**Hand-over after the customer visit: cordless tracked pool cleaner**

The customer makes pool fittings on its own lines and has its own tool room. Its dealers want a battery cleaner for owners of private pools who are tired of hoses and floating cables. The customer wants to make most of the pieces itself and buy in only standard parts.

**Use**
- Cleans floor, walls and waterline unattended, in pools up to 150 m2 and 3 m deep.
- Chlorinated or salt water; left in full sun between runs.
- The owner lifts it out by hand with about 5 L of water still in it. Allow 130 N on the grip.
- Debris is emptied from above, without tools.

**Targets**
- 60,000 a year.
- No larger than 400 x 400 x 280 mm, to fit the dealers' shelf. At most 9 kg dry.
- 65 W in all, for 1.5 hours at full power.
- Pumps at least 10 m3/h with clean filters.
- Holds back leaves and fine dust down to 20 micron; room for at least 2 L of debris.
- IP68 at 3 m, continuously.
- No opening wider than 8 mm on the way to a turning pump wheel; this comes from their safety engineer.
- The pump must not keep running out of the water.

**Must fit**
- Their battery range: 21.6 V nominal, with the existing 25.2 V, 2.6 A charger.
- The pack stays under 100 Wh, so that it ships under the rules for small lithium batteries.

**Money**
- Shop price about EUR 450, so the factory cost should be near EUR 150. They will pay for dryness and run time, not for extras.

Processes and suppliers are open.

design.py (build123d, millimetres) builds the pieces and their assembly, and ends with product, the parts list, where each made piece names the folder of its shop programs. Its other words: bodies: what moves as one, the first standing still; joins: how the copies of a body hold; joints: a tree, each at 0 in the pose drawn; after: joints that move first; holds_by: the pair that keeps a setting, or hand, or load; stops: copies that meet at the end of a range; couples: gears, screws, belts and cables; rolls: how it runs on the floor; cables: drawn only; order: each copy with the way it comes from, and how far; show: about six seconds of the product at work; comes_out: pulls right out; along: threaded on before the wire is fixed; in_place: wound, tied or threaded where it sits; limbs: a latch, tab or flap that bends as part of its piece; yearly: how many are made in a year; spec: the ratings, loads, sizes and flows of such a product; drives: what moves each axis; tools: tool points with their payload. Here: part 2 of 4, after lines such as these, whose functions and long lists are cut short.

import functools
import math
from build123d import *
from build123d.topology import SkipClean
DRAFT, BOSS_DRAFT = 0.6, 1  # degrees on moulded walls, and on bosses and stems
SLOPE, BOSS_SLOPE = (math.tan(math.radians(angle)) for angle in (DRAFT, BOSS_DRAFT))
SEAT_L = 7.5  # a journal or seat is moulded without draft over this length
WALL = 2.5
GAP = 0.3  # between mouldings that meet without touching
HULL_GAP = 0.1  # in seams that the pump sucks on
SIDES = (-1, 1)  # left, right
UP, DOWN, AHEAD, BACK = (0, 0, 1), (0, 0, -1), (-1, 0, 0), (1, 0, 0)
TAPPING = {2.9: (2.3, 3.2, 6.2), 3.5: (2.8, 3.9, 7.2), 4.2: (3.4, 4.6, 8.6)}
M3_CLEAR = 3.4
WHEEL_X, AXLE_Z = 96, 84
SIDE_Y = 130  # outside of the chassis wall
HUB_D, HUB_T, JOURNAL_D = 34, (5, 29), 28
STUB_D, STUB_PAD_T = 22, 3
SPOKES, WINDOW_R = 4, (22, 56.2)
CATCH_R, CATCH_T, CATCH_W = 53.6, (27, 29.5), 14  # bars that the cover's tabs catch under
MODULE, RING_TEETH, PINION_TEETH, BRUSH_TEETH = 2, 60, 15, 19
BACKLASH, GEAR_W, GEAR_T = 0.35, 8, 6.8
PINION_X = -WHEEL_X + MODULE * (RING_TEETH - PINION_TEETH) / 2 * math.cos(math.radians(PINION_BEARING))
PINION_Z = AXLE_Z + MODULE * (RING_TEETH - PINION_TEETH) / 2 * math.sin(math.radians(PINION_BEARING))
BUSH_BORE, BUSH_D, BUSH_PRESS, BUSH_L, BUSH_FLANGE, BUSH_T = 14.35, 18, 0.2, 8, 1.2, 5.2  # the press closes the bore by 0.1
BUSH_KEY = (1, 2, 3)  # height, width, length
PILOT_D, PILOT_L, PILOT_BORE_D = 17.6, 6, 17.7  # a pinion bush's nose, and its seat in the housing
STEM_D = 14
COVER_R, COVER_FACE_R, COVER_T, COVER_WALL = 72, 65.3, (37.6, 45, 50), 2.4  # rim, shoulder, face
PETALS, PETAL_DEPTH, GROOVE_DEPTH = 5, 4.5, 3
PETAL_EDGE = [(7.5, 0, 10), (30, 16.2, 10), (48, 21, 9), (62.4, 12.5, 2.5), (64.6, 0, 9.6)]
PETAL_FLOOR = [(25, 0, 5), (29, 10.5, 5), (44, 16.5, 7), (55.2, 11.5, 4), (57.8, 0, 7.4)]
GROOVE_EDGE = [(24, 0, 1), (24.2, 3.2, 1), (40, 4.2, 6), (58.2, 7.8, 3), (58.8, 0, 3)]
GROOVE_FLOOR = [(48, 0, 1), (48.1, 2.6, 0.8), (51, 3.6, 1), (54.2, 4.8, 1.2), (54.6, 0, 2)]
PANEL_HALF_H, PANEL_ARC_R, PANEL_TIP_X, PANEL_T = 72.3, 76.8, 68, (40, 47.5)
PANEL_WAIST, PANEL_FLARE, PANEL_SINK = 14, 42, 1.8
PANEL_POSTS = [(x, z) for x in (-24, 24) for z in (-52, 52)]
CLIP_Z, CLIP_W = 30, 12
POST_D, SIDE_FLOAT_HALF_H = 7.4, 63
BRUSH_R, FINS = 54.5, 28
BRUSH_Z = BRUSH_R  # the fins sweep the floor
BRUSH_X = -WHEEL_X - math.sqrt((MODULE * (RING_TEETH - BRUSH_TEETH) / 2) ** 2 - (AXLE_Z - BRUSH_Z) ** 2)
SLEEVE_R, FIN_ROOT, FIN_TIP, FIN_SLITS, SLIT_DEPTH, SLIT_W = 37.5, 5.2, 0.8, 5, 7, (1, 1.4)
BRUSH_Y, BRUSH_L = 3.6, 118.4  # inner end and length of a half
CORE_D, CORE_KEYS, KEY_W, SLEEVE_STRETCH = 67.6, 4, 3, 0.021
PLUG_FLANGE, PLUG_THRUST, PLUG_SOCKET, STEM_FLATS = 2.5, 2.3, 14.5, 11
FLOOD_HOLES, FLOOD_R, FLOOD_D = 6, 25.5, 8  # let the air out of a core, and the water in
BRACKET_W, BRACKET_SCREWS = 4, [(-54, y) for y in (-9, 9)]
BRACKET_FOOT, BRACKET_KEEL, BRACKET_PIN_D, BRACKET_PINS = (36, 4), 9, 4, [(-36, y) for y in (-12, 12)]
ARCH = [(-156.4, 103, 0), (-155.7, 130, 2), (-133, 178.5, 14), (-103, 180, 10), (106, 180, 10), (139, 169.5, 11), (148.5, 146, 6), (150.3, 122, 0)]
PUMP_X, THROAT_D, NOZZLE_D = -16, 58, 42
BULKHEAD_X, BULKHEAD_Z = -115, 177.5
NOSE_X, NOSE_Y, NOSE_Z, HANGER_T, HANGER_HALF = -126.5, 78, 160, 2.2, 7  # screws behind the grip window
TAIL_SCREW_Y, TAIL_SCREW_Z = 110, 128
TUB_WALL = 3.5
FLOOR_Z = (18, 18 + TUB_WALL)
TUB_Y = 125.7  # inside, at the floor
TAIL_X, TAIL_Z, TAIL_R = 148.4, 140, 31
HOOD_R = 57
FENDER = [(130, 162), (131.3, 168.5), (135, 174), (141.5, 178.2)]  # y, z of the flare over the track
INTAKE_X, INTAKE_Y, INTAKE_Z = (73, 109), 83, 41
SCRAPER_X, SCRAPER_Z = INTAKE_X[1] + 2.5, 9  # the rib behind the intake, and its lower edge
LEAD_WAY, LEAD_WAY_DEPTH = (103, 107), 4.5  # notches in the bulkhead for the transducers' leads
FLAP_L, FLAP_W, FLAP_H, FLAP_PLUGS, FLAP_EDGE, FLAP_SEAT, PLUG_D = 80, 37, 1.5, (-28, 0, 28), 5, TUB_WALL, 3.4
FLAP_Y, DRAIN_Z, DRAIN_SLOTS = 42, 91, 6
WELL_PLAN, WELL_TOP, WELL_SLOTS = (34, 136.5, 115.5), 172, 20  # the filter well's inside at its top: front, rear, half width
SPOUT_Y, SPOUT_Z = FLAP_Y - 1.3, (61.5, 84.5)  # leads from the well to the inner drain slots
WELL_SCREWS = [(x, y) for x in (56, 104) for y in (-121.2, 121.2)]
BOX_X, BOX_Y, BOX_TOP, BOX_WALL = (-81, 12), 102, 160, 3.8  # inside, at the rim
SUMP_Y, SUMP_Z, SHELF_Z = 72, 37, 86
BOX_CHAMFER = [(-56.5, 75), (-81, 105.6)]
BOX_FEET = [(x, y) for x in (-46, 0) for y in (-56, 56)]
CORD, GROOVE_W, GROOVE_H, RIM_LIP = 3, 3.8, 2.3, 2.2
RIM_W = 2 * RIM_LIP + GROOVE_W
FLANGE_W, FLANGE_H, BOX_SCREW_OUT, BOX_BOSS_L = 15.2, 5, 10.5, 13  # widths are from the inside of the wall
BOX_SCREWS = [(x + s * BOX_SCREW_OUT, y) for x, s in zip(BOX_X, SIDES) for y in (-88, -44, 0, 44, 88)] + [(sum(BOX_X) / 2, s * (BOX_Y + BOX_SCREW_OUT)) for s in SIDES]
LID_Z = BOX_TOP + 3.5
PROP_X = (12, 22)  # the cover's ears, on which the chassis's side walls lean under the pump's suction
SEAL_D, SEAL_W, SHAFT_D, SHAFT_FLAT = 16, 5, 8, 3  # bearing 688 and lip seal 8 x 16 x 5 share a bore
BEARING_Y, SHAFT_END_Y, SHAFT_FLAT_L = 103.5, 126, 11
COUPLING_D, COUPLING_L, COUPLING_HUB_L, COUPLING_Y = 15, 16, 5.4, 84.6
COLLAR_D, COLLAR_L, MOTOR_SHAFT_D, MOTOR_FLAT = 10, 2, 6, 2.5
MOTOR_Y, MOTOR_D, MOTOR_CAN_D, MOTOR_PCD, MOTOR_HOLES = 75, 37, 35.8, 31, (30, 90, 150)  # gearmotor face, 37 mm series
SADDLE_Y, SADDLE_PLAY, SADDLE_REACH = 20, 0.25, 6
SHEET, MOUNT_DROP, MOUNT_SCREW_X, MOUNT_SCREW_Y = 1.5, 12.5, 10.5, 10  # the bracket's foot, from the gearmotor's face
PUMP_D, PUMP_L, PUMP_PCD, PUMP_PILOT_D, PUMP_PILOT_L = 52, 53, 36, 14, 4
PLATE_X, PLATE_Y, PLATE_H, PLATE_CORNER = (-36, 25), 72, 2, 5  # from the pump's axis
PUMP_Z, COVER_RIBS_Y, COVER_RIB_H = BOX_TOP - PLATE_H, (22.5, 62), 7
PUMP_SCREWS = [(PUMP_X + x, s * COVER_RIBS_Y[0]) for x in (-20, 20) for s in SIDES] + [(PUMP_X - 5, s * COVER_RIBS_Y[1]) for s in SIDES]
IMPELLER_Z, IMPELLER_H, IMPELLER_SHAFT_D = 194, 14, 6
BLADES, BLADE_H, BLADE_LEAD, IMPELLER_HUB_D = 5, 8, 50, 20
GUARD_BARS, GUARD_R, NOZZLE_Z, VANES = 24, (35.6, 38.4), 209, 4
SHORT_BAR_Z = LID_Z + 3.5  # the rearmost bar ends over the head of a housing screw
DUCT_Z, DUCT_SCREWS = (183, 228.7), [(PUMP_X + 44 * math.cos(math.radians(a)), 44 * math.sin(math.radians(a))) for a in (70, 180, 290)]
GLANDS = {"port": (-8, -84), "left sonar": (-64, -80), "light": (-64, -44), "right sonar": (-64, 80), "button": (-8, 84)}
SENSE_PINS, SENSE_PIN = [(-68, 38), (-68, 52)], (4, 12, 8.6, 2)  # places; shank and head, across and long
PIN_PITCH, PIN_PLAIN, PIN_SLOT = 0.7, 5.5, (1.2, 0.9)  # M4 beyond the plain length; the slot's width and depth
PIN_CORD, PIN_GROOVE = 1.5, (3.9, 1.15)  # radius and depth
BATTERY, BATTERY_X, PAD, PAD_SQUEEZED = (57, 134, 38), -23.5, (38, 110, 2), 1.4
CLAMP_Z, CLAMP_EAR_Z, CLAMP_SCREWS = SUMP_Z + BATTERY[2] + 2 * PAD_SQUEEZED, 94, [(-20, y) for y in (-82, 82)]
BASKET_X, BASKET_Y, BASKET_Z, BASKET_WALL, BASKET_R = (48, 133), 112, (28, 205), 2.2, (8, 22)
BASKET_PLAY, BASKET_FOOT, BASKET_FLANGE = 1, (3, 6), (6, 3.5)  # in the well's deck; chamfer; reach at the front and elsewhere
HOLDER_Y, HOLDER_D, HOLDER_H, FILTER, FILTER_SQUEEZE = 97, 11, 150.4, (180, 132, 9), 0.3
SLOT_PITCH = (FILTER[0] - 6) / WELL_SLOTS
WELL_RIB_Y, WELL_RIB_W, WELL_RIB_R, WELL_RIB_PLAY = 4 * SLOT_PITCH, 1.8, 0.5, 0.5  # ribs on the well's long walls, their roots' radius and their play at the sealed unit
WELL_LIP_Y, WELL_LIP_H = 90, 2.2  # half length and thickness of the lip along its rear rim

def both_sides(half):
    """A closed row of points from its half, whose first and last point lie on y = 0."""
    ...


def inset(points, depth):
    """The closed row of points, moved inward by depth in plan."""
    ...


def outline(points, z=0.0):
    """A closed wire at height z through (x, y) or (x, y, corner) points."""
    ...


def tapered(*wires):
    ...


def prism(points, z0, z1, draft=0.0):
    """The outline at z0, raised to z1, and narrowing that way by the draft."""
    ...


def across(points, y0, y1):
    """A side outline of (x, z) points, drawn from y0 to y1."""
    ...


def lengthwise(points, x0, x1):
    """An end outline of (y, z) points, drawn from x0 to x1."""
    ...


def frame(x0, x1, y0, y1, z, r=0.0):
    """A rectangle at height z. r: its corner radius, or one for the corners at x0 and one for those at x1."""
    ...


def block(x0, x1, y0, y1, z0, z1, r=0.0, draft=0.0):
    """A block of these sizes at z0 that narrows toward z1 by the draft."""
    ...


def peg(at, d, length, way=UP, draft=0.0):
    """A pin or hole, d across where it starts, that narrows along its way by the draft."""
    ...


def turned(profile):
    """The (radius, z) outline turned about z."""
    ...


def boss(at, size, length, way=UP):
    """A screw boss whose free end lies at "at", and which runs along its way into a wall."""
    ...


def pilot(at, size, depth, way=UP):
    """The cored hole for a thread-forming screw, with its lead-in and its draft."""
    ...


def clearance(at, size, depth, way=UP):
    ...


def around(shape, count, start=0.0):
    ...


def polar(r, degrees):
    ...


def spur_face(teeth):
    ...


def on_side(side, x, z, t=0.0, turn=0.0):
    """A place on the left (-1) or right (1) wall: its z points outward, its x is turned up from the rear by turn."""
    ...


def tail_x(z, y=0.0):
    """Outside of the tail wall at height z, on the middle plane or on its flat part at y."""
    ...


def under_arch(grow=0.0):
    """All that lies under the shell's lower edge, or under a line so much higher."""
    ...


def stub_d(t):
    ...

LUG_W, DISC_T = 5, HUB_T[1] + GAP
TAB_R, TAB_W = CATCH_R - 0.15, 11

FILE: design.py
def tab_notch():
    """Where a bar of the wheel lies in a tab of the cover. Its floor is a ramp of 55 degrees: about 70 N prise the cover off."""
    floor = CATCH_T[0] + 0.05
    return across([(TAB_R, CATCH_T[1]), (TAB_R, floor), (TAB_R + 2, floor - 1.4), (120, floor - 1.4), (120, CATCH_T[1])], -TAB_W / 2 - 1, TAB_W / 2 + 1)


def make_wheel_cover():
    """Dished cap with five petals and five grooves, z = 0 on the chassis wall; its skirt guides the belt's teeth."""
    rim, shoulder, face = COVER_T

    def dish(less):
        return turned([(0, rim - less), (COVER_R - less, rim - less), (COVER_R - 0.2 - less, shoulder - 0.45 * less, 1), (COVER_FACE_R + 1.5 - 0.4 * less, face - less, 2), (0, face - less)])

    def hollow(edge, floor, depth, more):
        return tapered(outline(inset(both_sides(edge), -0.55 * more), face + 0.1 - more / 2), outline(inset(both_sides(floor), -0.45 * more), face - depth - more))

    hollows = lambda more: around(hollow(PETAL_EDGE, PETAL_FLOOR, PETAL_DEPTH, more), PETALS, 180) + around(hollow(GROOVE_EDGE, GROOVE_FLOOR, GROOVE_DEPTH, more), PETALS)
    tab = across([(TAB_R - 1.7, face - 1.2), (TAB_R + 1.1, face - 1.2), (TAB_R + 0.85, CATCH_T[0] - 1.3), (TAB_R - 0.4, CATCH_T[0] - 4), (TAB_R - 1.35, CATCH_T[0] - 4)], -TAB_W / 2, TAB_W / 2)
    with BuildPart() as cover:
        add(dish(0))
        add(dish(COVER_WALL), mode=Mode.SUBTRACT)
        add(hollows(COVER_WALL))
        add(around(tab - tab_notch(), SPOKES))
        add(hollows(0), mode=Mode.SUBTRACT)
    return cover.part


def tub_y(z):
    """Inside of the chassis wall at height z."""
    return TUB_Y + (z - FLOOR_Z[1]) * 0.009


def clip_notch(way):
    """Where the chassis wall lies in a clip of the side panel."""
    return block(-CLIP_W / 2 - 1, CLIP_W / 2 + 1, way * (CLIP_Z + 0.5), way * 120, TUB_Y - SIDE_Y + 0.2, 0)


def make_side_panel():
    """Waisted panel between the wheels, z = 0 on the chassis wall."""
    rim, face = PANEL_T

    def waisted(less, z):
        """The panel's outline at height z, so much inside its edge."""
        with BuildSketch(Plane.XY.offset(z)) as sketch:
            Rectangle(2 * (PANEL_TIP_X - 4 * less), 2 * (PANEL_HALF_H - less))
            with Locations((-WHEEL_X, 0), (WHEEL_X, 0)):
                Circle(PANEL_ARC_R + less, mode=Mode.SUBTRACT)
        return sketch.sketch.face().outer_wire()

    def sunk(less, z):
        h = PANEL_HALF_H + 1
        arcs = [Edge.make_three_point_arc((s * (PANEL_FLARE - less), -h, z), (s * (PANEL_WAIST - less), 0, z), (s * (PANEL_FLARE - less), h, z)) for s in SIDES]
        return Wire([*arcs, *(Edge.make_line(arcs[0] @ end, arcs[1] @ end) for end in (0, 1))])

    catch = TUB_Y - SIDE_Y
    with BuildPart() as panel:
        add(tapered(waisted(0, rim), waisted(0.15, face)))
        add(tapered(waisted(1.8, rim), waisted(1.95, face - 2.2)), mode=Mode.SUBTRACT)
        add(tapered(sunk(-1, face - 1), sunk(2.5, face - PANEL_SINK - 2.2)) & block(-60, 60, -PANEL_HALF_H + 1, PANEL_HALF_H - 1, 0, face))
        add(tapered(sunk(0, face), sunk(3.5, face - PANEL_SINK)), mode=Mode.SUBTRACT)
        root = face - PANEL_SINK - 0.2
        add([peg((x, y, 0), POST_D, root, draft=-BOSS_DRAFT) for x, y in PANEL_POSTS])
        add([peg((x, y, 0), 4.9, root - 2.2, draft=BOSS_DRAFT) for x, y in PANEL_POSTS], mode=Mode.SUBTRACT)
        for way in SIDES:
            clip = lengthwise([(way * (CLIP_Z + y), z) for y, z in ((-1.4, root), (1.8, root), (1.25, catch - 0.6), (0, catch - 4), (-0.85, catch - 4))], -CLIP_W / 2, CLIP_W / 2)
            add((clip & block(-CLIP_W / 2 + 0.9, CLIP_W / 2 - 0.9, -60, 60, catch - 4, root, draft=-0.9)) - clip_notch(way))
    return panel.part


def make_side_float():
    """Moulded closed-cell foam, pushed onto the side panel's posts and shut in behind it. At axle height it carries the robot without tipping it off a wall."""
    high = PANEL_T[0]
    with BuildPart() as foam:
        add(block(-WHEEL_X / 2, WHEEL_X / 2, -SIDE_FLOAT_HALF_H, SIDE_FLOAT_HALF_H, 0, high, draft=BOSS_DRAFT))
        add([peg((s * WHEEL_X, 0, 0), 2 * PANEL_ARC_R, high, draft=-BOSS_DRAFT) for s in SIDES], mode=Mode.SUBTRACT)
        add([peg((x, y, 0), POST_D - 0.2, high, draft=-BOSS_DRAFT) for x, y in PANEL_POSTS], mode=Mode.SUBTRACT)
        add([block(-CLIP_W / 2 - 1, CLIP_W / 2 + 1, way * (CLIP_Z - 3.5), way * (CLIP_Z + 2), 0, high, 1, -BOSS_DRAFT) for way in SIDES], mode=Mode.SUBTRACT)
    return foam.part


def seat_r(depth):
    """A bush's seat so far under its flange; seat and bush share their draft."""
    return BUSH_D / 2 + (BUSH_L / 2 - depth) * SLOPE


def bush_key(more=0.0):
    """The key under a bush's flange, or its slot."""
    high, wide, long = BUSH_KEY
    return block(BUSH_D / 2 - 0.5, BUSH_D / 2 + high + more, -wide / 2 - more, wide / 2 + more, 0, -long - more)


def flanged_bush(length, end):
    """A keyed polyethylene bearing; z = 0 is under the flange, which the gear or bracket shuts in. end: its outline beyond the seat."""
    (root, tip), rim, bore = (seat_r(depth) + BUSH_PRESS / 2 for depth in (0, BUSH_L - 1)), BUSH_D / 2 + 2, BUSH_BORE / 2
    with BuildPart() as bush:
        add(turned([(bore + 0.4, -length), *end, (tip, 1 - BUSH_L), (root, 0), (rim, 0), (rim, BUSH_FLANGE), (bore + 0.4, BUSH_FLANGE), (bore, BUSH_FLANGE - 0.4), (bore, 0),
                    (bore + length * SLOPE, 0.4 - length)]))
        add(bush_key())
    return bush.part


def make_bush():
    """Bearing at each end of a brush."""
    return flanged_bush(BUSH_L, [(BUSH_D / 2 - 0.35, -BUSH_L)])


def make_pinion_bush():
    """Bearing of a pinion. Its nose reaches into the housing's seal boss, and so lines the sealed unit up with the chassis wall."""
    length, r = SIDE_Y + BUSH_T - BEARING_Y - 2 * SEAL_W - 1, PILOT_D / 2
    return flanged_bush(length, [(r - 0.6, -length), (r - (PILOT_L - 1.2) * SLOPE, 1.2 - length), (r, PILOT_L - length)])


def stem_d(t):
    """A gear's stem tapers behind its journal."""
    return STEM_D - 2 * BOSS_SLOPE * (GEAR_T - SEAT_L - t)


def geared(teeth, stem_end, floor, recess):
    """A gear on a hollow stem, z = 0 on the chassis wall. floor: where its screw bears."""
    root, top, tip = MODULE * (teeth / 2 - 1.25), GEAR_T + GEAR_W, stem_d(stem_end) / 2
    with BuildPart() as gear:
        add(Solid.extrude(Pos(0, 0, GEAR_T) * spur_face(teeth), (0, 0, GEAR_W)))
        add(turned([(0, stem_end), (tip - 0.5, stem_end), (tip, stem_end + 0.5), (STEM_D / 2, GEAR_T - SEAT_L), (STEM_D / 2, GEAR_T), (0, GEAR_T)]))
        add(turned([(STEM_D / 2 - 0.6, GEAR_T + 2.6), (root - 2.4, GEAR_T + 2.6), (root - 2.2, top), (STEM_D / 2 - 0.8, top)]), mode=Mode.SUBTRACT)
        add(peg((0, 0, floor), recess, top - floor, draft=-BOSS_DRAFT), mode=Mode.SUBTRACT)
    return gear.part


def d_shaft(d, flat, z0, z1):
    """A shaft or bore with one flat, which faces +x."""
    return peg((0, 0, z0), d, z1 - z0) & block(-d, flat, -d, d, z0, z1)


PINION_SEAT = SHAFT_END_Y - SIDE_Y + 3


def make_pinion():
    """Acetal drive pinion; its stem runs in the wall and sits on the drive shaft's flat."""
    end = SHAFT_END_Y - SIDE_Y
    with BuildPart() as pinion:
        add(geared(PINION_TEETH, end - SHAFT_FLAT_L + 0.5, PINION_SEAT, 7))
        add([d_shaft(SHAFT_D + 0.1, SHAFT_FLAT + 0.05, end - SEAT_L, end), peg((0, 0, end - SEAT_L), SHAFT_D + 0.1, SHAFT_FLAT_L - SEAT_L, DOWN, -3)], mode=Mode.SUBTRACT)
        add(peg((0, 0, end), M3_CLEAR, 3), mode=Mode.SUBTRACT)
    return pinion.part


# ================================================================ brush
STEM_END_T = BRUSH_Y + BRUSH_L + PLUG_FLANGE - PLUG_SOCKET - SIDE_Y


def flats(across_flats, z0, z1):
    """A slab between two flats, which narrows from z0 to z1."""
    return block(-across_flats / 2, across_flats / 2, -2 * STEM_D, 2 * STEM_D, z0, z1, draft=BOSS_DRAFT)


def make_brush_gear():
    """Acetal gear whose stem runs in the wall and drives the brush plug by two flats."""
    with BuildPart() as gear:
        add(geared(BRUSH_TEETH, STEM_END_T, STEM_END_T + 3, 6.2))
        add(peg((0, 0, STEM_END_T), 2 * STEM_D, PLUG_SOCKET + 0.5) - flats(STEM_FLATS, STEM_END_T + PLUG_SOCKET + 0.5, STEM_END_T), mode=Mode.SUBTRACT)
        add(clearance((0, 0, STEM_END_T), 2.9, 3), mode=Mode.SUBTRACT)
    return gear.part


def core_r(z):
    return CORE_D / 2 + SLOPE * z


def core_keys(more=0.0):
    """The keys along the core, or their grooves in the sleeve."""
    def section(z):
        return frame(core_r(z) - 1.5, core_r(z) + 1.2 + more, -KEY_W / 4 - SLOPE * z - more, KEY_W / 4 + SLOPE * z + more, z)
    return around(tapered(section(0), section(BRUSH_L)), CORE_KEYS)


def core_notches():
    return around(block(core_r(0) - 4, SLEEVE_R + 2, -4, 4, BRUSH_L - 3, BRUSH_L), CORE_KEYS, 45)


def flood_holes(depth):
    return around(peg((FLOOD_R, 0, 0), FLOOD_D, depth), FLOOD_HOLES, 180 / FLOOD_HOLES)


def make_brush_core():
    """ABS tube with a pierced inner end round a seat for the bush; four notches at its mouth take the plug's dogs."""
    seat = BUSH_D / 2
    with BuildPart() as core:
        add(turned([(seat + 0.4, 0), (core_r(0) - 0.6, 0), (core_r(0.6), 0.6), (core_r(BRUSH_L), BRUSH_L), (core_r(BRUSH_L) - WALL, BRUSH_L), (core_r(WALL) - WALL, WALL),
                    (seat + WALL, WALL), (seat + WALL - 0.1, BUSH_L), (seat_r(BUSH_L), BUSH_L), (seat_r(0.4), 0.4)]))
        add(core_keys())
        add(around(block(seat + 1, core_r(0) - 1, -0.8, 0.8, WALL, BUSH_L, draft=1), 6))
        add([*core_notches(), Rot(180, 0, 0) * bush_key(0.15), *flood_holes(WALL)], mode=Mode.SUBTRACT)
    return core.part


def make_brush_plug():
    """Acetal end plug, z = 0 on the core's mouth: a spigot with four dogs, and a socket for the gear's stem."""
    inner, floor = core_r(BRUSH_L) - WALL + 0.1, PLUG_FLANGE - PLUG_SOCKET
    with BuildPart() as plug:
        add(turned([(0, PLUG_FLANGE), (SLEEVE_R, PLUG_FLANGE), (SLEEVE_R, 0), (inner, 0), (inner - 9 * SLOPE, -9), (inner - 0.7, -10), (inner - 2.2, -10), (inner - 2.4, 0),
                    (9.6, 0), (9.4, floor - 2.4), (3.2, floor - 2.4), (3.1, floor - 9), (0, floor - 9)]))
        add(turned([(7.4, PLUG_FLANGE), (9.6, PLUG_FLANGE), (9.5, PLUG_FLANGE + PLUG_THRUST), (8.2, PLUG_FLANGE + PLUG_THRUST)]))  # runs against the bush, and leads the stem in
        add(around(block(inner - 1, inner + WALL - 0.2, -3.9, 3.9, 0, -2.8), CORE_KEYS, 45))
        add(around(block(9, inner - 1, -0.8, 0.8, 0, -8, draft=1), 6))
        socket = peg((0, 0, PLUG_FLANGE), stem_d(STEM_END_T + PLUG_SOCKET) + 0.15, PLUG_SOCKET, DOWN, BOSS_DRAFT)
        lead_in = block(-STEM_D / 2, STEM_D / 2, -STEM_D, STEM_D, PLUG_FLANGE, PLUG_FLANGE - 3, draft=30)
        add([socket & flats(STEM_FLATS + 0.15, PLUG_FLANGE, floor), socket & lead_in], mode=Mode.SUBTRACT)
        add([pilot((0, 0, floor), 2.9, 9, DOWN), *flood_holes(PLUG_FLANGE)], mode=Mode.SUBTRACT)
    return plug.part


def fin_slits(reach):
    """The slits through the fins, carried on to that radius."""
    root, mouth = BRUSH_R - SLIT_DEPTH, BRUSH_R + 1
    slit = turned([(root, -SLIT_W[0] / 2), (mouth, -SLIT_W[1] / 2), (reach, -SLIT_W[1] / 2), (reach, SLIT_W[1] / 2), (mouth, SLIT_W[1] / 2), (root, SLIT_W[0] / 2)])
    return [Pos(0, 0, BRUSH_L * k / (FIN_SLITS + 1)) * slit for k in range(1, FIN_SLITS + 1)]


def make_brush_sleeve():
    """Soft sleeve with slit fins, stretched over the core."""
    with BuildPart() as sleeve:
        with BuildSketch() as section:
            Circle(SLEEVE_R)
            with PolarLocations(0, FINS, 180 / FINS):
                Polygon((SLEEVE_R - 0.5, -FIN_ROOT / 2), (BRUSH_R, -FIN_TIP / 2), (BRUSH_R, FIN_TIP / 2), (SLEEVE_R - 0.5, FIN_ROOT / 2), align=None)
        extrude(section.sketch, BRUSH_L)
        add([peg((0, 0, 0), CORE_D * (1 - SLEEVE_STRETCH), BRUSH_L, draft=-DRAFT), *core_keys(0.1)], mode=Mode.SUBTRACT)
        add(fin_slits(BRUSH_R + 2), mode=Mode.SUBTRACT)
    return sleeve.part


BRACKET_SEAT, BRACKET_NOSE, BRACKET_HEEL = 3.5, 42, HOOD_R + 1  # under the floor; from the brush axis


def bracket_holes():
    """Holes in the bracket's foot for the chassis's two pins, and for two screws with their seats."""
    floor, up = FLOOR_Z[0] - BRUSH_Z, (0, 1, 0)
    screw = turned([(0, -80), (4, -80), (4, -BRACKET_SEAT), (TAPPING[3.5][1] / 2, -BRACKET_SEAT), (TAPPING[3.5][1] / 2, 0), (0, 0)])
    return [Plane(origin=(x - BRUSH_X, floor, y), z_dir=up) * screw for x, y in BRACKET_SCREWS] + [peg((x - BRUSH_X, floor - 80, y), BRACKET_PIN_D + 0.1, 80, up) for x, y in BRACKET_PINS]


def make_brush_bracket():
    """Carries both brushes' inner ends on hollow stubs; its origin is on the brush axis, its y points up. Its keeled foot starts well ahead of the chassis's edge."""
    floor, back, (wide, thick) = FLOOR_Z[0] - BRUSH_Z, BRACKET_PINS[0][0] - BRUSH_X + 7, BRACKET_FOOT

    def foot_section(z, nose, drop, low):
        return outline([(nose, floor - drop), (BRACKET_HEEL - 1, floor - drop), (BRACKET_HEEL, floor), (back - z / 30, floor), (back - z / 30, floor - low), (nose, floor - low)], z)

    foot = tapered(foot_section(0, BRACKET_NOSE, 0.1, thick + 0.8), foot_section(wide / 2, HOOD_R - 2, 0.5, thick - 0.4))
    with BuildPart() as bracket:
        with BuildSketch() as plate:
            Circle(15)
            Polygon((6, 13.7), (-8, -12.7), (38, floor - BRACKET_KEEL), (back - 12, floor - BRACKET_KEEL), (back, floor - thick), (back, floor), (HOOD_R + 0.5, floor), (HOOD_R - 0.5, -8), align=None)
        extrude(plate.sketch, BRACKET_W / 2, both=True)
        add([foot, foot.mirror(Plane.XY)])
        end = BRUSH_Y + BUSH_L + 1
        stub = [(STEM_D / 2, BRACKET_W / 2 + SEAT_L), (STEM_D / 2 - 0.1, end - 0.8), (STEM_D / 2 - 0.6, end), (0, end)]
        add(turned([*((r, -z) for r, z in stub[::-1]), *stub]))
        add([peg((0, 0, 0), 8, end, (0, 0, s), -BOSS_DRAFT) for s in SIDES], mode=Mode.SUBTRACT)
        add(bracket_holes(), mode=Mode.SUBTRACT)
    return bracket.part


# ================================================================ chassis
def tail_wall_x(z):
    return TAIL_X - (TAIL_Z - z) * SLOPE


def tub_side(less):
    """Side outline of the tub, less inside its outer faces: hood over the brush, bulkhead, floor and tail."""
    hood, low, r = HOOD_R + less, FLOOR_Z[0] + less, TAIL_R - less
    on_hood = lambda degrees: Vector(BRUSH_X, BRUSH_Z) + Vector(*polar(hood, degrees))
    wall = lambda z: Vector(BULKHEAD_X - 1.5 + less + (BULKHEAD_Z - z) * SLOPE, z)
    top = math.degrees(math.acos((wall(BRUSH_Z + hood).X - BRUSH_X) / hood))
    centre = Vector(tail_wall_x(FLOOR_Z[0] + TAIL_R) - TAIL_R, FLOOR_Z[0] + TAIL_R)
    bend = [centre + Vector(*polar(r, a)) for a in (-90, -45, 0)]
    front = [on_hood(1.5), Vector(on_hood(1.5).X + 0.8, low), bend[0]]
    rim = [bend[2], Vector(tail_wall_x(200) - less, 200), wall(200), on_hood(top)]
    lines = [Edge.make_line(a, b) for row in (front, rim) for a, b in zip(row, row[1:])]
    return Face(Plane.XZ * Wire([*lines, Edge.make_three_point_arc(*bend), Edge.make_three_point_arc(on_hood(top), on_hood(40), on_hood(1.5))]))


def tub_body(less, half):
    return Solid.extrude(Pos(0, -half) * tub_side(less), (0, 2 * half, 0))


BAY_Z = 120  # the walls beside the brush are thickest here


def wall_section(side, inner, outer):
    """End outline of a side wall with its flare. inner and outer: how far those faces lie toward the middle of the wall."""
    rim = FENDER[-1][0]
    outside = [(SIDE_Y - outer, 0, 0), (FENDER[0][0] - outer, FENDER[0][1], 2), *((y - outer, z + outer / 2, 2.5) for y, z in FENDER[1:-1]), (rim - outer, FENDER[-1][1] + outer / 2, 0), (rim - outer, 190, 0)]
    inside = [(rim - 3.4 + inner, 190, 0), (rim - 3.6 + inner, FENDER[-1][1] + 0.9, 0), *((y - 3 + inner, z + 1.4, 2.5) for y, z in FENDER[-2:0:-1]), (tub_y(FENDER[0][1]) + inner, FENDER[0][1], 2), (tub_y(0) + inner, 0, 0)]
    return [(side * y, z, c) for y, z, c in outside + inside]


def drain_plane(y):
    """Where a drain flap lies: the origin on its middle plug, y down the flap, z outward."""
    return Plane(origin=(tail_wall_x(DRAIN_Z), y, DRAIN_Z), x_dir=(0, -1, 0), z_dir=(1, 0, -SLOPE))


def tail_cores():
    """Drain slots, holes for the flaps' plugs and pilots for the shell's screws."""
    step = (FLAP_L - 6) / DRAIN_SLOTS
    slots = [block(142, 200, s * FLAP_Y + (k - DRAIN_SLOTS / 2) * step + 1.5, s * FLAP_Y + (k + 1 - DRAIN_SLOTS / 2) * step - 1.5, DRAIN_Z - 29, DRAIN_Z - 7) for s in SIDES for k in range(DRAIN_SLOTS)]
    plugs = [peg((200, s * FLAP_Y + y, DRAIN_Z), PLUG_D + 0.2, 58, AHEAD) for s in SIDES for y in FLAP_PLUGS]
    return slots + plugs + [peg((200, s * TAIL_SCREW_Y, TAIL_SCREW_Z), TAPPING[3.5][0], 60, AHEAD) for s in SIDES]


def wall_cores(side):
    """Bush seats, pilots in the stubs, and the slots for the side panel's clips."""
    seat = turned([(0, -5), (seat_r(BUSH_T + 5), -5), (seat_r(0.4), BUSH_T - 0.4), (BUSH_D / 2 + 0.4, BUSH_T), (0, BUSH_T)]) + Pos(0, 0, BUSH_T) * bush_key(0.15)
    seats = [on_side(side, x, z) * seat for x, z in ((PINION_X, PINION_Z), (BRUSH_X, BRUSH_Z))]
    seats += [on_side(side, x, AXLE_Z) * pilot((0, 0, DISC_T), 4.2, DISC_T + 1.4, DOWN) for x in (-WHEEL_X, WHEEL_X)]
    return seats + [on_side(side, 0, AXLE_Z) * block(-CLIP_W / 2 - GAP, CLIP_W / 2 + GAP, way * (CLIP_Z - 2), way * (CLIP_Z + 0.6), -6, 1) for way in SIDES]


def axle_stub():
    """A ribbed hollow stub, and round it a collar with two slots for the bush's lugs."""
    tip = stub_d(DISC_T) / 2
    with BuildPart() as stub:
        with BuildSketch() as collar:
            Circle(HUB_D / 2)
            Circle(HUB_D / 2 - 2.4, mode=Mode.SUBTRACT)
            Rectangle(2 * HUB_D, LUG_W + 0.2, mode=Mode.SUBTRACT)
        extrude(collar.sketch, STUB_PAD_T)
        add(turned([(8.1, 0), (stub_d(0) / 2, 0), (tip, DISC_T - 0.5), (tip - 0.5, DISC_T), (8.5, DISC_T)]))
        add([peg((0, 0, 0), 8.6, DISC_T, draft=0.8), *around(block(3.2, 9.4, -1.1, 1.1, 0, DISC_T, draft=DRAFT), 4)])
    return stub.part


def make_chassis():
    """ABS tub with the axle stubs, the hood over the brush, the intake and the drains."""
    low, floor = FLOOR_Z
    with BuildPart() as chassis:
        add(tub_body(0, SIDE_Y - 1.5))
        add(tub_body(TUB_WALL, SIDE_Y), mode=Mode.SUBTRACT)
        add([block(-130, 0, -140, 140, BULKHEAD_Z, 210), block(130, 160, -140, 140, TAIL_Z, 210)], mode=Mode.SUBTRACT)
        cheek = across([(ARCH[0][0] - 0.6, 190, 0), (ARCH[0][0] + 1, 38, 22), (-122, low, 16), (-60, low, 0), (-60, 190, 0)], -150, 150)
        for side in SIDES:
            wall = lengthwise(wall_section(side, 0, 0), -170, 170) & (tub_body(0, 150) + cheek) & under_arch(-HULL_GAP)
            bay = lengthwise([(side * 120, BAY_Z), (side * tub_y(BAY_Z), BAY_Z), (side * (tub_y(BAY_Z) + 1.1), 0), (side * 120, 0)], -170, -60) - tub_body(0, 150)
            add(wall - bay)
        add(under_arch(-HULL_GAP), mode=Mode.INTERSECT)
        # Ledge under the shell's skirt, and bosses for its screws at tail and nose
        ledge_x, ledge_z = tail_x(ARCH[-1][1]) - 0.4, ARCH[-1][1]
        add(across([(TAIL_X - 2, ledge_z - WALL), (ledge_x, ledge_z - WALL + 0.1), (ledge_x, ledge_z - 0.03), (TAIL_X - 2, ledge_z + 0.07)], -SIDE_Y + 2, SIDE_Y - 2))
        for s in SIDES:
            y = s * TAIL_SCREW_Y
            skirt = [(tail_x(z + 0.8 * WALL, y) - WALL - 0.02, z) for z in (TAIL_SCREW_Z - 3.4, TAIL_SCREW_Z + 3.4)]
            add(across([*skirt, *((TAIL_X - 2, z) for x, z in skirt[::-1])], y - 3.4, y + 3.4))
            add(block(TAIL_X - TUB_WALL - 1.6, TAIL_X, y - 3, y + 3, TAIL_SCREW_Z + 3.4, low, draft=-DRAFT) & tub_body(TUB_WALL - 1, SIDE_Y))
            add(boss((NOSE_X, s * NOSE_Y, NOSE_Z), 4.2, BULKHEAD_X - NOSE_X, BACK))
            add(pilot((NOSE_X, s * NOSE_Y, NOSE_Z), 4.2, BULKHEAD_X - NOSE_X, BACK), mode=Mode.SUBTRACT)
        add([block(BULKHEAD_X - 4, BULKHEAD_X + 4, s * LEAD_WAY[0], s * LEAD_WAY[1], BULKHEAD_Z, BULKHEAD_Z - LEAD_WAY_DEPTH, draft=1) for s in SIDES], mode=Mode.SUBTRACT)
        # Intake throat with a chamfered rim, kerbs that place the well, and forks that wedge the filter holder's foot against it
        throat = lambda less, z: frame(INTAKE_X[0] + less, INTAKE_X[1] - less, less - INTAKE_Y, INTAKE_Y - less, z, 4 - less)
        add(tapered(throat(0, floor), throat(0.25, INTAKE_Z - 2.5), throat(1.4, INTAKE_Z)))
        add([block(INTAKE_X[0] + 2.2, INTAKE_X[1] - 2.2, s * 1, s * (INTAKE_Y - 2.2), low, INTAKE_Z, 2.5, DRAFT) for s in SIDES], mode=Mode.SUBTRACT)
        well_x, well_y = (size + s * (WALL + (WELL_TOP - floor) * SLOPE + 0.15) for size, s in ((WELL_PLAN[0], -1), (WELL_PLAN[2], 1)))
        kerb = [(0, floor), (0.1, floor + 2.5), (1.6, floor + 5), (2.6, floor + 5), (2.8, floor)]
        holder_x = holder_plane().origin.X + HOLDER_D + 0.2
        for s in SIDES:
            add([across([(well_x - u, z) for u, z in kerb], s * 90, s * 100), lengthwise([(s * (well_y + u), z) for u, z in kerb], 75, 85)])
            add([across([(holder_x + u, z) for u, z in kerb], s * 70, s * 80), lengthwise([(s * (HOLDER_Y + GAP + u), z) for u, z in kerb], holder_x - 8, holder_x)])
        add([block(SCRAPER_X - 1.2, SCRAPER_X + 1.2, -105, 105, low + 1, SCRAPER_Z, draft=1), peg((SCRAPER_X, 0, SCRAPER_Z), 4.6, low + 1 - SCRAPER_Z, draft=-1)])
        # Cups for the sealed unit's feet, with play for the pinion bushes to place it; bosses and pins for the brush bracket
        for x, y in BOX_FEET:
            add(turned([(4.9, 0), (6.9, 0), (6.8, 3), (5.4, 3), (4.9, 2.4)]).moved(Location((x, y, floor))))
            add(peg((x, y, low), TAPPING[4.2][1] + 0.6, TUB_WALL), mode=Mode.SUBTRACT)
        add([clearance((x, y, low), 3.5, TUB_WALL) for x, y in WELL_SCREWS], mode=Mode.SUBTRACT)
        add([boss((x, y, floor + 9), 3.5, 9, DOWN) for x, y in BRACKET_SCREWS])
        add([pilot((x, y, low), 3.5, 10.5) for x, y in BRACKET_SCREWS], mode=Mode.SUBTRACT)
        add([Pos(x, y, low) * turned([(0, 0), (BRACKET_PIN_D / 2, 0), (BRACKET_PIN_D / 2, -2.5), (BRACKET_PIN_D / 2 - 0.7, -3.5), (0, -3.5)]) for x, y in BRACKET_PINS])
        stub = axle_stub()
        for side in SIDES:
            add([on_side(side, x, AXLE_Z) * stub for x in (-WHEEL_X, WHEEL_X)])
            add([on_side(side, x, z) * peg((0, 0, 0), BUSH_D + 5.4, BUSH_T, draft=1) for x, z in ((PINION_X, PINION_Z), (BRUSH_X, BRUSH_Z))])
            add([on_side(side, x, AXLE_Z + z) * turned([(0, 0), (2.3, 0), (2.25, 3.4), (1.7, 4), (0, 4)]) for x, z in PANEL_POSTS])
            add(wall_cores(side), mode=Mode.SUBTRACT)
        add(tail_cores(), mode=Mode.SUBTRACT)
    return chassis.part


def well_body(more):
    """The room in the filter well, or all within more of it; it widens downward."""
    x0, x1, y = WELL_PLAN
    return block(x0 - more, x1 + more, -y - more, y + more, WELL_TOP, FLOOR_Z[1], (3 + more, 22 + more), -DRAFT)


def well_foot():
    """What the well leaves free for the chassis's rounded tail, which it follows closely."""
    x, z = tail_wall_x(FLOOR_Z[0] + TAIL_R) - TAIL_R, FLOOR_Z[0] + TAIL_R
    return block(x, 150, -150, 150, 0, z) - peg((x, -150, z), 2 * (TAIL_R - TUB_WALL - 0.15), 300, (0, 1, 0))


def well_slots():
    """Slots toward the pump, all behind the fine filter."""
    step, low = SLOT_PITCH, FLOOR_Z[1] + (HOLDER_H - FILTER[1]) / 2 + 4
    rows = [(low + k * (FILTER[1] - 2) / 2, low + (k + 1) * (FILTER[1] - 2) / 2 - 6) for k in range(2)]
    return [block(WELL_PLAN[0] + 0.5, -30, (k - WELL_SLOTS / 2) * step + 1.5, (k + 1 - WELL_SLOTS / 2) * step - 1.5, *row) for k in range(WELL_SLOTS) for row in rows]


def spout(more, x0, x1):
    """The way from the well to the drains, or all within more of it."""
    return lengthwise([(s * (SPOUT_Y + more), z + k * more) for s, k, z in ((-1, -1, SPOUT_Z[0]), (1, -1, SPOUT_Z[0]), (1, 1, SPOUT_Z[1]), (-1, 1, SPOUT_Z[1]))], x0, x1)


def deck_opening():
    """The deck's opening for basket and filter holder, with its lead-in."""
    x, y = BASKET_X[1] + BASKET_PLAY - (BASKET_Z[1] - WELL_TOP) * SLOPE, BASKET_Y + BASKET_PLAY - (BASKET_Z[1] - WELL_TOP) * SLOPE
    step, corner = WELL_PLAN[0] + HOLDER_D + GAP, BASKET_R[1] + BASKET_PLAY
    basket = lambda more, z: frame(step, x + more, -y - more, y + more, z, (0, corner + more))
    return [tapered(basket(0, WELL_TOP - WALL), basket(0.05, WELL_TOP - 1.5), basket(1, WELL_TOP)), block(WELL_PLAN[0], step + 1, -HOLDER_Y - GAP, HOLDER_Y + GAP, WELL_TOP - WALL, WELL_TOP)]

def well_ribs():
    """They keep the deck under the basket's flange when the fine filter clogs: two lean on the sealed unit's flange, two on the tail wall, and a lip stiffens the rear rim."""
    section = lambda x, y, half, low, high: Plane.YZ * frame(y - half, y + half, low, high, x)
    root, tip, foot = WELL_RIB_W / 2, WELL_RIB_W / 2 - 0.15, FLOOR_Z[1] + 2
    (x0, x1), (x2, x3) = (BOX_X[1] + FLANGE_W + WELL_RIB_PLAY, WELL_PLAN[0] - WALL + 0.5), (WELL_PLAN[1] + WALL - 0.5, TAIL_X - 2)
    places = [s * WELL_RIB_Y for s in SIDES]
    front = [tapered(section(x1, y, root, foot, WELL_TOP - 0.5), section(x0, y, tip, foot + 10, WELL_TOP - 1)) for y in places]
    rear = [tapered(section(x2, y, root, SPOUT_Z[1] + 1, WELL_TOP - 1), section(x3, y, tip, SPOUT_Z[1] + 1, WELL_TOP - 1)) for y in places]
    rear.append(tapered(section(x2, 0, WELL_LIP_Y, WELL_TOP - WELL_LIP_H, WELL_TOP), section(x3, 0, WELL_LIP_Y - 0.2, WELL_TOP - WELL_LIP_H + 0.15, WELL_TOP)))
    return front + [rib & tub_body(TUB_WALL + 0.15, SIDE_Y) for rib in rear]


def make_filter_well():
    """ABS box round the basket, whose flange shuts its deck: the only way on to the pump leads through the fine filter. A spout drains it when the robot is lifted."""
    with BuildPart() as well:
        add([well_body(WALL), *(peg((x, y, FLOOR_Z[1]), TAPPING[3.5][2] + 0.2, 12.5, draft=BOSS_DRAFT) for x, y in WELL_SCREWS)])
        add(spout(2, WELL_PLAN[1], TAIL_X) & tub_body(TUB_WALL + 0.15, SIDE_Y))
        add(well_ribs())
        fillet([edge for edge in well.edges(Select.NEW) if edge.length > 20], WELL_RIB_R)
        add([well_body(0) & block(0, 200, -200, 200, 0, WELL_TOP - WALL), well_foot(), *(pilot((x, y, FLOOR_Z[1]), 3.5, 10.5) for x, y in WELL_SCREWS)], mode=Mode.SUBTRACT)
        add([*deck_opening(), *well_slots(), spout(0, WELL_PLAN[1], TAIL_X)], mode=Mode.SUBTRACT)
    return well.part


def make_flap():
    """Silicone non-return flap for intakes and drains; three plugs pull through the wall at z = 0."""
    r = PLUG_D / 2
    plug = turned([(0, 0), (r, 0), (r, -FLAP_SEAT), (r + 0.7, -FLAP_SEAT), (r + 0.7, -FLAP_SEAT - 0.5), (1, -FLAP_SEAT - 3), (0, -FLAP_SEAT - 3)])
    with BuildPart() as flap:
        add(block(-FLAP_L / 2, FLAP_L / 2, -FLAP_EDGE, FLAP_W - FLAP_EDGE, 0, FLAP_H, 3))
        add([Pos(x, 0) * plug for x in FLAP_PLUGS])
    return flap.part


# ================================================================ sealed unit
BOX_R = 8


def box_ring(inner, outer, z, draft=0.0):
    """A band that hangs from the housing's mouth down to z, between two distances from the inside of its wall."""
    plan = lambda more, lean: block(BOX_X[0] - more, BOX_X[1] + more, -BOX_Y - more, BOX_Y + more, BOX_TOP, z, BOX_R + more, lean)
    return plan(outer, draft) - plan(inner, -draft)


def box_body(more):
    """The room in the housing, or all within more of it: a sump for the battery, shelves under the drive motors."""
    x0, x1, r = BOX_X[0] - more, BOX_X[1] + more, BOX_R + more
    (low_x, low_z), (high_x, high_z) = BOX_CHAMFER
    hood = [(low_x + 0.6, 15), (low_x, low_z), (2 * high_x - low_x, 2 * high_z - low_z), (2 * high_x - low_x, 15)]
    with BuildPart() as body:
        add([block(x0, x1, -y - more, y + more, BOX_TOP, z - more, r, DRAFT) for y, z in ((BOX_Y, SHELF_Z), (SUMP_Y, SUMP_Z))])
        add(across(inset(hood, more), -150, 150), mode=Mode.SUBTRACT)
    return body.part


SEAL_BORE_D = SEAL_D - 0.06
# Bores that are machined after moulding, from the mouth inward: diameter and depth
DRIVE_BORES = [(PILOT_BORE_D, PILOT_L + 0.5), (SEAL_BORE_D, PILOT_L + 0.5 + 2 * SEAL_W)]
PUMP_BORES = [(SEAL_BORE_D, SEAL_W + 0.5), (PUMP_PILOT_D + 0.05, SEAL_W + 0.5 + LID_Z - BOX_TOP)]
DRIVE_BOSS_Y, PUMP_BOSS_Z = BEARING_Y + DRIVE_BORES[1][1], LID_Z + PUMP_BORES[0][1]


def stepped_bore(bores, stock=0.0):
    """Bores one behind the other under z = 0, each with a lead-in. stock: left by the mould for boring."""
    profile, top = [(0, 0)], 0
    for d, depth in bores:
        profile += [(d / 2 + 0.5, -top), (d / 2 - stock / 2, -top - 0.5 - stock / 2), (d / 2 - stock, -depth)]
        top = depth
    return turned([*profile, (0, -top)])


def drive_bore(stock=0.0):
    """Seats for a pinion bush's nose, and for lip seal and bearing; the shoulder touches the outer ring only."""
    return stepped_bore(DRIVE_BORES, stock) + peg((0, 0, 0), 13.2, DRIVE_BORES[1][1] + 4, DOWN)


def on_drive(side, y, turn=0.0):
    """A place on a drive shaft's axis, y from the middle plane."""
    return on_side(side, PINION_X, PINION_Z, y - SIDE_Y, turn)


def make_housing(stock=0.0):
    """PC-ABS tub of the dry unit: a gusseted flange with the gasket's groove and screws, a seal boss at each end, and a saddle under each gearmotor's tail."""
    within = box_body(BOX_WALL / 2).solid()
    mounts = [(PINION_X + k * MOUNT_SCREW_X, s * (MOTOR_Y + MOUNT_SCREW_Y), PINION_Z - MOUNT_DROP) for k in SIDES for s in SIDES]
    clamps = [(x, y, CLAMP_EAR_Z) for x, y in CLAMP_SCREWS]
    battery_x, battery_y = (BATTERY_X + s * (BATTERY[0] / 2 + GAP) for s in SIDES), BATTERY[1] / 2 + GAP
    gusset = lambda reach, half, z: frame(-BOX_SCREW_OUT + 1, reach, -half, half, z)
    gusset = tapered(gusset(0, 1.3, BOX_TOP - 1), gusset(0, 1.2, BOX_TOP - BOX_BOSS_L), gusset(BOX_WALL - BOX_SCREW_OUT - 0.6, 1.05, BOX_TOP - 2 * BOX_BOSS_L))
    outward = lambda x, y: 90 * y / abs(y) if abs(y) > BOX_Y else 90 - 90 * x / abs(x)
    saddles = [block(BOX_X[0] - 2, PINION_X + SADDLE_REACH, s * SADDLE_Y - 1, s * SADDLE_Y + 1, PINION_Z, SUMP_Z - 1, draft=-0.55)
               - peg((PINION_X, -BOX_Y, PINION_Z), MOTOR_CAN_D + 2 * SADDLE_PLAY, 2 * BOX_Y, (0, 1, 0)) for s in SIDES]
    with BuildPart() as housing:
        add([box_body(BOX_WALL), box_ring(1, FLANGE_W, BOX_TOP - FLANGE_H, BOSS_DRAFT), *(Pos(x, y) * Rot(0, 0, outward(x, y)) * gusset for x, y in BOX_SCREWS)])
        add([on_drive(s, BOX_Y) * peg((0, 0, 0), SEAL_D + 7, DRIVE_BOSS_Y - BOX_Y, draft=DRAFT) for s in SIDES])
        add([peg((x, y, BOX_TOP), TAPPING[3.5][2] + 0.2, BOX_BOSS_L, DOWN, BOSS_DRAFT) for x, y in BOX_SCREWS] + [boss((x, y, FLOOR_Z[1]), 4.2, SUMP_Z - FLOOR_Z[1] - 2) for x, y in BOX_FEET])
        add([box_body(0), box_ring(RIM_LIP, RIM_LIP + GROOVE_W, BOX_TOP - GROOVE_H)], mode=Mode.SUBTRACT)
        ribs = [block(x, x + s * 7, y - 0.8, y + 0.8, SUMP_Z - 1, SUMP_Z + 22, draft=DRAFT) for x, s in zip(battery_x, SIDES) for y in (-40, 40)]
        ribs += [block(BATTERY_X - 0.8, BATTERY_X + 0.8, s * battery_y, s * (battery_y + 5), SUMP_Z - 1, SUMP_Z + 22, draft=DRAFT) for s in SIDES]
        add([feature & within for feature in ribs + saddles + [boss(at, 2.9, at[2] - SHELF_Z + 1, DOWN) for at in mounts + clamps]])
        add([pilot((x, y, BOX_TOP), 3.5, BOX_BOSS_L - 2, DOWN) for x, y in BOX_SCREWS] + [pilot((x, y, FLOOR_Z[1]), 4.2, 12) for x, y in BOX_FEET]
            + [pilot(at, 2.9, 8.5, DOWN) for at in mounts + clamps]
            + [on_drive(s, DRIVE_BOSS_Y) * drive_bore(stock) for s in SIDES], mode=Mode.SUBTRACT)
    return housing.part


PIN_SEAT_Z = LID_Z + 3


def make_housing_cover(stock=0.0):
    """PC-ABS cover: flat below for the pump plate, ribbed above, with a spigot, the pump's seal tower, bosses for plate and duct, and two ears that prop the chassis's walls."""
    rib_z, heads = LID_Z + COVER_RIB_H, [Vector(PUMP_X, 0) + polar(PUMP_PCD / 2, a) for a in range(45, 360, 90)]
    with BuildPart() as cover:
        add(block(BOX_X[0] - FLANGE_W, BOX_X[1] + FLANGE_W, -BOX_Y - FLANGE_W, BOX_Y + FLANGE_W, BOX_TOP, LID_Z, BOX_R + FLANGE_W))
        add([block(*PROP_X, s * BOX_Y, s * (tub_y(BOX_TOP) - GAP), BOX_TOP, LID_Z, 2) for s in SIDES])
        ribs = [block(BOX_X[0] - RIM_W, BOX_X[1] + RIM_W, s * y - 1, s * y + 1, LID_Z, rib_z, draft=1) for y in COVER_RIBS_Y for s in SIDES]
        add([box_ring(-1.7, -GAP, BOX_TOP - 3, BOSS_DRAFT), *ribs, peg((PUMP_X, 0, LID_Z), SEAL_D + 6.4, PUMP_BOSS_Z - LID_Z, draft=1), *(peg((x, y, LID_Z), 10.6, 1.8, draft=10) for x, y, _ in heads),
             *(boss((x, y, rib_z), 2.9, COVER_RIB_H, DOWN) for x, y in PUMP_SCREWS), *(boss((x, y, DUCT_Z[0]), 3.5, DUCT_Z[0] - LID_Z, DOWN) for x, y in DUCT_SCREWS),
             *(peg((x, y, LID_Z), 10.6, PIN_SEAT_Z - LID_Z, draft=1) for x, y in SENSE_PINS)])
        add([Pos(PUMP_X, 0, PUMP_BOSS_Z) * stepped_bore(PUMP_BORES, stock), *(peg((x, y, BOX_TOP), 6.6, 2.8, draft=3) for x, y, _ in heads), *(pilot((x, y, BOX_TOP), 2.9, 8.2) for x, y in PUMP_SCREWS),
             *(pilot((x, y, DUCT_Z[0]), 3.5, DUCT_Z[0] - LID_Z, DOWN) for x, y in DUCT_SCREWS), *(clearance((x, y, BOX_TOP), 3.5, 5) for x, y in BOX_SCREWS), *(peg((x, y, BOX_TOP), 12.3, 5) for x, y in GLANDS.values()),
             *(Pos(x, y, PIN_SEAT_Z) * (peg((0, 0, 0), SENSE_PIN[0] + 0.3, 7, DOWN) + peg((0, 0, 0), 2 * PIN_GROOVE[0], PIN_GROOVE[1], DOWN)) for x, y in SENSE_PINS)], mode=Mode.SUBTRACT)
    return cover.part


def make_gasket():
    """Silicone ring of round section, squeezed 23% in the housing's groove."""
    more = RIM_LIP + GROOVE_W / 2
    path = frame(BOX_X[0] - more, BOX_X[1] + more, -BOX_Y - more, BOX_Y + more, 0, BOX_R + more)
    with BuildPart() as gasket:
        with BuildSketch(Plane(origin=path @ 0, z_dir=path % 0)) as cord:
            Circle(CORD / 2)
        sweep(cord.sketch, path)
    return gasket.part


def sense_pin_profile(tip_d):
    """Half section of the pin. tip_d: across its threaded end."""
    d, length, head, high = SENSE_PIN
    return [(0, -length), (tip_d / 2 - 0.35, -length), (tip_d / 2, 0.5 - length), (tip_d / 2, -PIN_PLAIN), (d / 2, 0.4 - PIN_PLAIN), (d / 2, 0),
            (head / 2, 0), (head / 2, high - 0.5), (head / 2 - 0.5, high), (0, high)]


def make_sense_pin():
    """Bare stainless screw that senses water; a nut draws it onto its ring seal, and its lead is on the dry end."""
    d, length, head, high = SENSE_PIN
    with BuildPart() as pin:
        add(turned(sense_pin_profile(d)))
        add(block(-head, head, -PIN_SLOT[0] / 2, PIN_SLOT[0] / 2, high - PIN_SLOT[1], high), mode=Mode.SUBTRACT)
    return pin.part


MOUNT_HALF, MOUNT_FOOT_HALF, MOUNT_TOP, MOUNT_FOOT_L, MOUNT_CORNER, MOTOR_PILOT = 17.6, 14.5, 20, 14.5, 5, 12.2
MOUNT_BEND_Y = 2 * SHEET - MOUNT_DROP  # where the bend starts


def mount_outline():
    """Half of the bracket's upright."""
    return [(MOUNT_FOOT_HALF, MOUNT_BEND_Y), (MOUNT_FOOT_HALF, -4), (MOUNT_HALF, 1), (MOUNT_HALF, MOUNT_TOP - MOUNT_CORNER), (MOUNT_HALF - MOUNT_CORNER, MOUNT_TOP)]


def make_motor_bracket():
    """Stamped angle; z = 0 lies on the gearmotor's face, y points up."""
    half = mount_outline()
    with BuildPart() as bracket:
        with BuildSketch() as upright:
            Polygon(*half, *((-x, y) for x, y in half[::-1]), align=None)
            Circle(MOTOR_PILOT / 2, mode=Mode.SUBTRACT)
            with Locations([polar(MOTOR_PCD / 2, a) for a in MOTOR_HOLES]):
                Circle(M3_CLEAR / 2, mode=Mode.SUBTRACT)
        extrude(upright.sketch, SHEET)
        with BuildSketch(Plane.YZ) as bend:
            with Locations((MOUNT_BEND_Y, 2 * SHEET)):
                Circle(2 * SHEET)
                Circle(SHEET, mode=Mode.SUBTRACT)
                Rectangle(2 * SHEET, 2 * SHEET, align=(Align.MAX, Align.MAX), mode=Mode.INTERSECT)
            with Locations((-MOUNT_DROP, 2 * SHEET)):
                Rectangle(SHEET, MOUNT_FOOT_L - 2 * SHEET, align=(Align.MIN, Align.MIN))
        extrude(bend.sketch, MOUNT_FOOT_HALF, both=True)
        add([clearance((s * MOUNT_SCREW_X, -MOUNT_DROP, MOUNT_SCREW_Y), 2.9, SHEET, (0, 1, 0)) for s in SIDES], mode=Mode.SUBTRACT)
    return bracket.part


def pump_plate_holes():
    """Diameter and place of each hole in the pump plate."""
    return [(PUMP_PILOT_D + 0.4, (0, 0)), *((M3_CLEAR, polar(PUMP_PCD / 2, a)) for a in range(45, 360, 90)), *((TAPPING[2.9][1], (x - PUMP_X, y)) for x, y in PUMP_SCREWS)]


def make_pump_plate():
    """Stamped aluminium plate that carries the pump motor, and spreads its heat over 85 cm2 of the wetted cover. Both faces are bedded in heat-sink compound."""
    with BuildPart() as plate:
        with BuildSketch() as blank:
            with Locations((sum(PLATE_X) / 2, 0)):
                RectangleRounded(PLATE_X[1] - PLATE_X[0], 2 * PLATE_Y, PLATE_CORNER)
            for d, at in pump_plate_holes():
                with Locations(at):
                    Circle(d / 2, mode=Mode.SUBTRACT)
        extrude(blank.sketch, PLATE_H)
    return plate.part


SHAFT_Y = COUPLING_Y + COUPLING_L - COUPLING_HUB_L  # the drive shaft's inner end
SPIGOT_L, COLLAR_Z, SHAFT_L = (y - SHAFT_Y for y in (BEARING_Y - COLLAR_L, BEARING_Y, SHAFT_END_Y))
SET_SCREWS_Z, SPIGOT_D, SPIGOT_FLAT_L = (COUPLING_HUB_L / 2, COUPLING_L - COUPLING_HUB_L / 2), MOTOR_SHAFT_D - 0.02, 5.5
END_TAP_L, END_DRILL_L, M3_DRILL, EDGE, SEAL_LEAD = 8, 10, 2.5, 0.4, (0.8, 2)  # the lead-in for the seal: a side, and long
DRILL_POINT = math.tan(math.radians(20))  # of a 140 degree drill


def make_drive_shaft():
    """Stainless shaft: a 6 mm end with a flat for the coupling, a collar, a land for bearing 688 and the seal with its lead-in to ISO 6194, a flat and M3 for the pinion."""
    r, spigot = SHAFT_D / 2, SPIGOT_D / 2
    with BuildPart() as shaft:
        add(turned([(0, 0), (spigot - EDGE, 0), (spigot, EDGE), (spigot, SPIGOT_L), (COLLAR_D / 2, SPIGOT_L), (COLLAR_D / 2, COLLAR_Z), (r, COLLAR_Z), (r, SHAFT_L - SEAL_LEAD[1]), (r - SEAL_LEAD[0], SHAFT_L),
                    (1.5, SHAFT_L), (1.5, SHAFT_L - END_TAP_L), (M3_DRILL / 2, SHAFT_L - END_TAP_L), (M3_DRILL / 2, SHAFT_L - END_DRILL_L), (0, SHAFT_L - END_DRILL_L - M3_DRILL / 2 * DRILL_POINT)]))
        add([block(SHAFT_FLAT, SHAFT_D, -SHAFT_D, SHAFT_D, SHAFT_L - SHAFT_FLAT_L, SHAFT_L), block(MOTOR_FLAT, SHAFT_D, -SHAFT_D, SHAFT_D, 0, SPIGOT_FLAT_L)], mode=Mode.SUBTRACT)
    return shaft.part


BLADE_SPAN = 360 * BLADE_H / BLADE_LEAD


def blade_sweep(start, end, r0, r1):
    """The sector between two clockwise angles, screwed upward along the blades' left-hand helix."""
    ends = [[polar(r, -a) for a in (start, (start + end) / 2, end)] for r in (r0, r1)]
    section = Wire([*(Edge.make_three_point_arc(*arc) for arc in ends), *(Edge.make_line(ends[0][k], ends[1][k]) for k in (0, 2))])
    return Solid.make_loft([Pos(0, 0, BLADE_H * k / 6) * Rot(0, 0, -BLADE_SPAN * k / 6) * section for k in range(7)])


IMPELLER_R, IMPELLER_BORE_L, BLADE_ARC, BLADE_LAND = THROAT_D / 2 - 0.7, 12, 14, 6


def sector(start, end):
    return prism([(0, 0), polar(2 * IMPELLER_R, -start), polar(2 * IMPELLER_R, -end)], 0, BLADE_H)


def under_blade():
    """The room under a blade, as far as the middle of the gap to the next one."""
    gap = (360 / BLADES + BLADE_SPAN + BLADE_ARC) / 2
    return blade_sweep(BLADE_ARC / 2, gap + 5, IMPELLER_HUB_D / 2 - 0.8, IMPELLER_R + 4) & sector(0, gap)


def make_impeller():
    """Axial impeller in filled PBT, on the flat of the pump shaft. Its hub narrows away from each blade, upward and downward."""
    hub, top, seat = IMPELLER_HUB_D / 2, IMPELLER_H + 0.5, IMPELLER_BORE_L - SEAT_L
    blade = blade_sweep(0, BLADE_ARC, hub - 1, IMPELLER_R) & sector(BLADE_LAND, BLADE_SPAN + BLADE_ARC - BLADE_LAND)
    with BuildPart() as impeller:
        add(turned([(0, -0.5), (5.2, -0.5), (5.45, IMPELLER_BORE_L), (hub - 2.25, IMPELLER_BORE_L), (hub - 2, -0.5), (hub, -0.5), (hub - 0.25, top - 0.4), (hub - 0.65, top), (0, top)]))
        add(around(under_blade() & peg((0, 0, 0), IMPELLER_HUB_D + 0.1, BLADE_H, draft=-BOSS_DRAFT), BLADES))
        add(around(blade, BLADES))
        add([d_shaft(IMPELLER_SHAFT_D + 0.1, 2.55, seat, IMPELLER_BORE_L), peg((0, 0, seat), IMPELLER_SHAFT_D + 0.1, seat + 0.5, DOWN, -2), peg((0, 0, 0), M3_CLEAR, top)], mode=Mode.SUBTRACT)
    return impeller.part


def make_duct():
    """Throat round the impeller: a bell mouth behind a guard of bars 7.7 apart, and a nozzle whose vanes take the swirl out. Three ears stand on the cover's bosses."""
    r, nozzle, (neck, high), (inner, outer) = THROAT_D / 2, NOZZLE_D / 2, (z - DUCT_Z[0] for z in (NOZZLE_Z, DUCT_Z[1])), GUARD_R
    vane = lambda x0, x1, half, z: frame(x0, x1, -half, half, z)
    bar = lambda end: block(inner, outer, -1.1, 1.1, 0, end - DUCT_Z[0], draft=DRAFT)
    with BuildPart() as duct:
        add(turned([(r + 6, 0), (r + 1.2, 1.2, 3), (r + 0.25, 9), (r, neck, 2), (nozzle, high - 3, 0), (nozzle, high - 2), (nozzle + 0.1, high), (nozzle + 2.2, high), (nozzle + 2.4, high - 2.4, 2), (r + 2.3, neck + 0.6, 2),
                    (r + 2.6, 9), (r + 3.2, 3.2, 2), (r + 9.5, WALL), (r + 9.5, 0)]))
        add([bar(SHORT_BAR_Z), *around(bar(LID_Z + 0.5), GUARD_BARS)[1:]])
        add(around(tapered(vane(15, r - 0.5, 0.6, neck + 3), vane(8, nozzle + 1, 0.8, high - 2)), VANES, 45))
        for x, y in DUCT_SCREWS:
            add(Rot(0, 0, math.degrees(math.atan2(y, x - PUMP_X))) * block(r + 8.2, math.hypot(x - PUMP_X, y) + 5, -5.5, 5.5, 0, WALL, (0, 5)))
        add([clearance((x - PUMP_X, y, 0), 3.5, WALL) for x, y in DUCT_SCREWS], mode=Mode.SUBTRACT)
    return duct.part
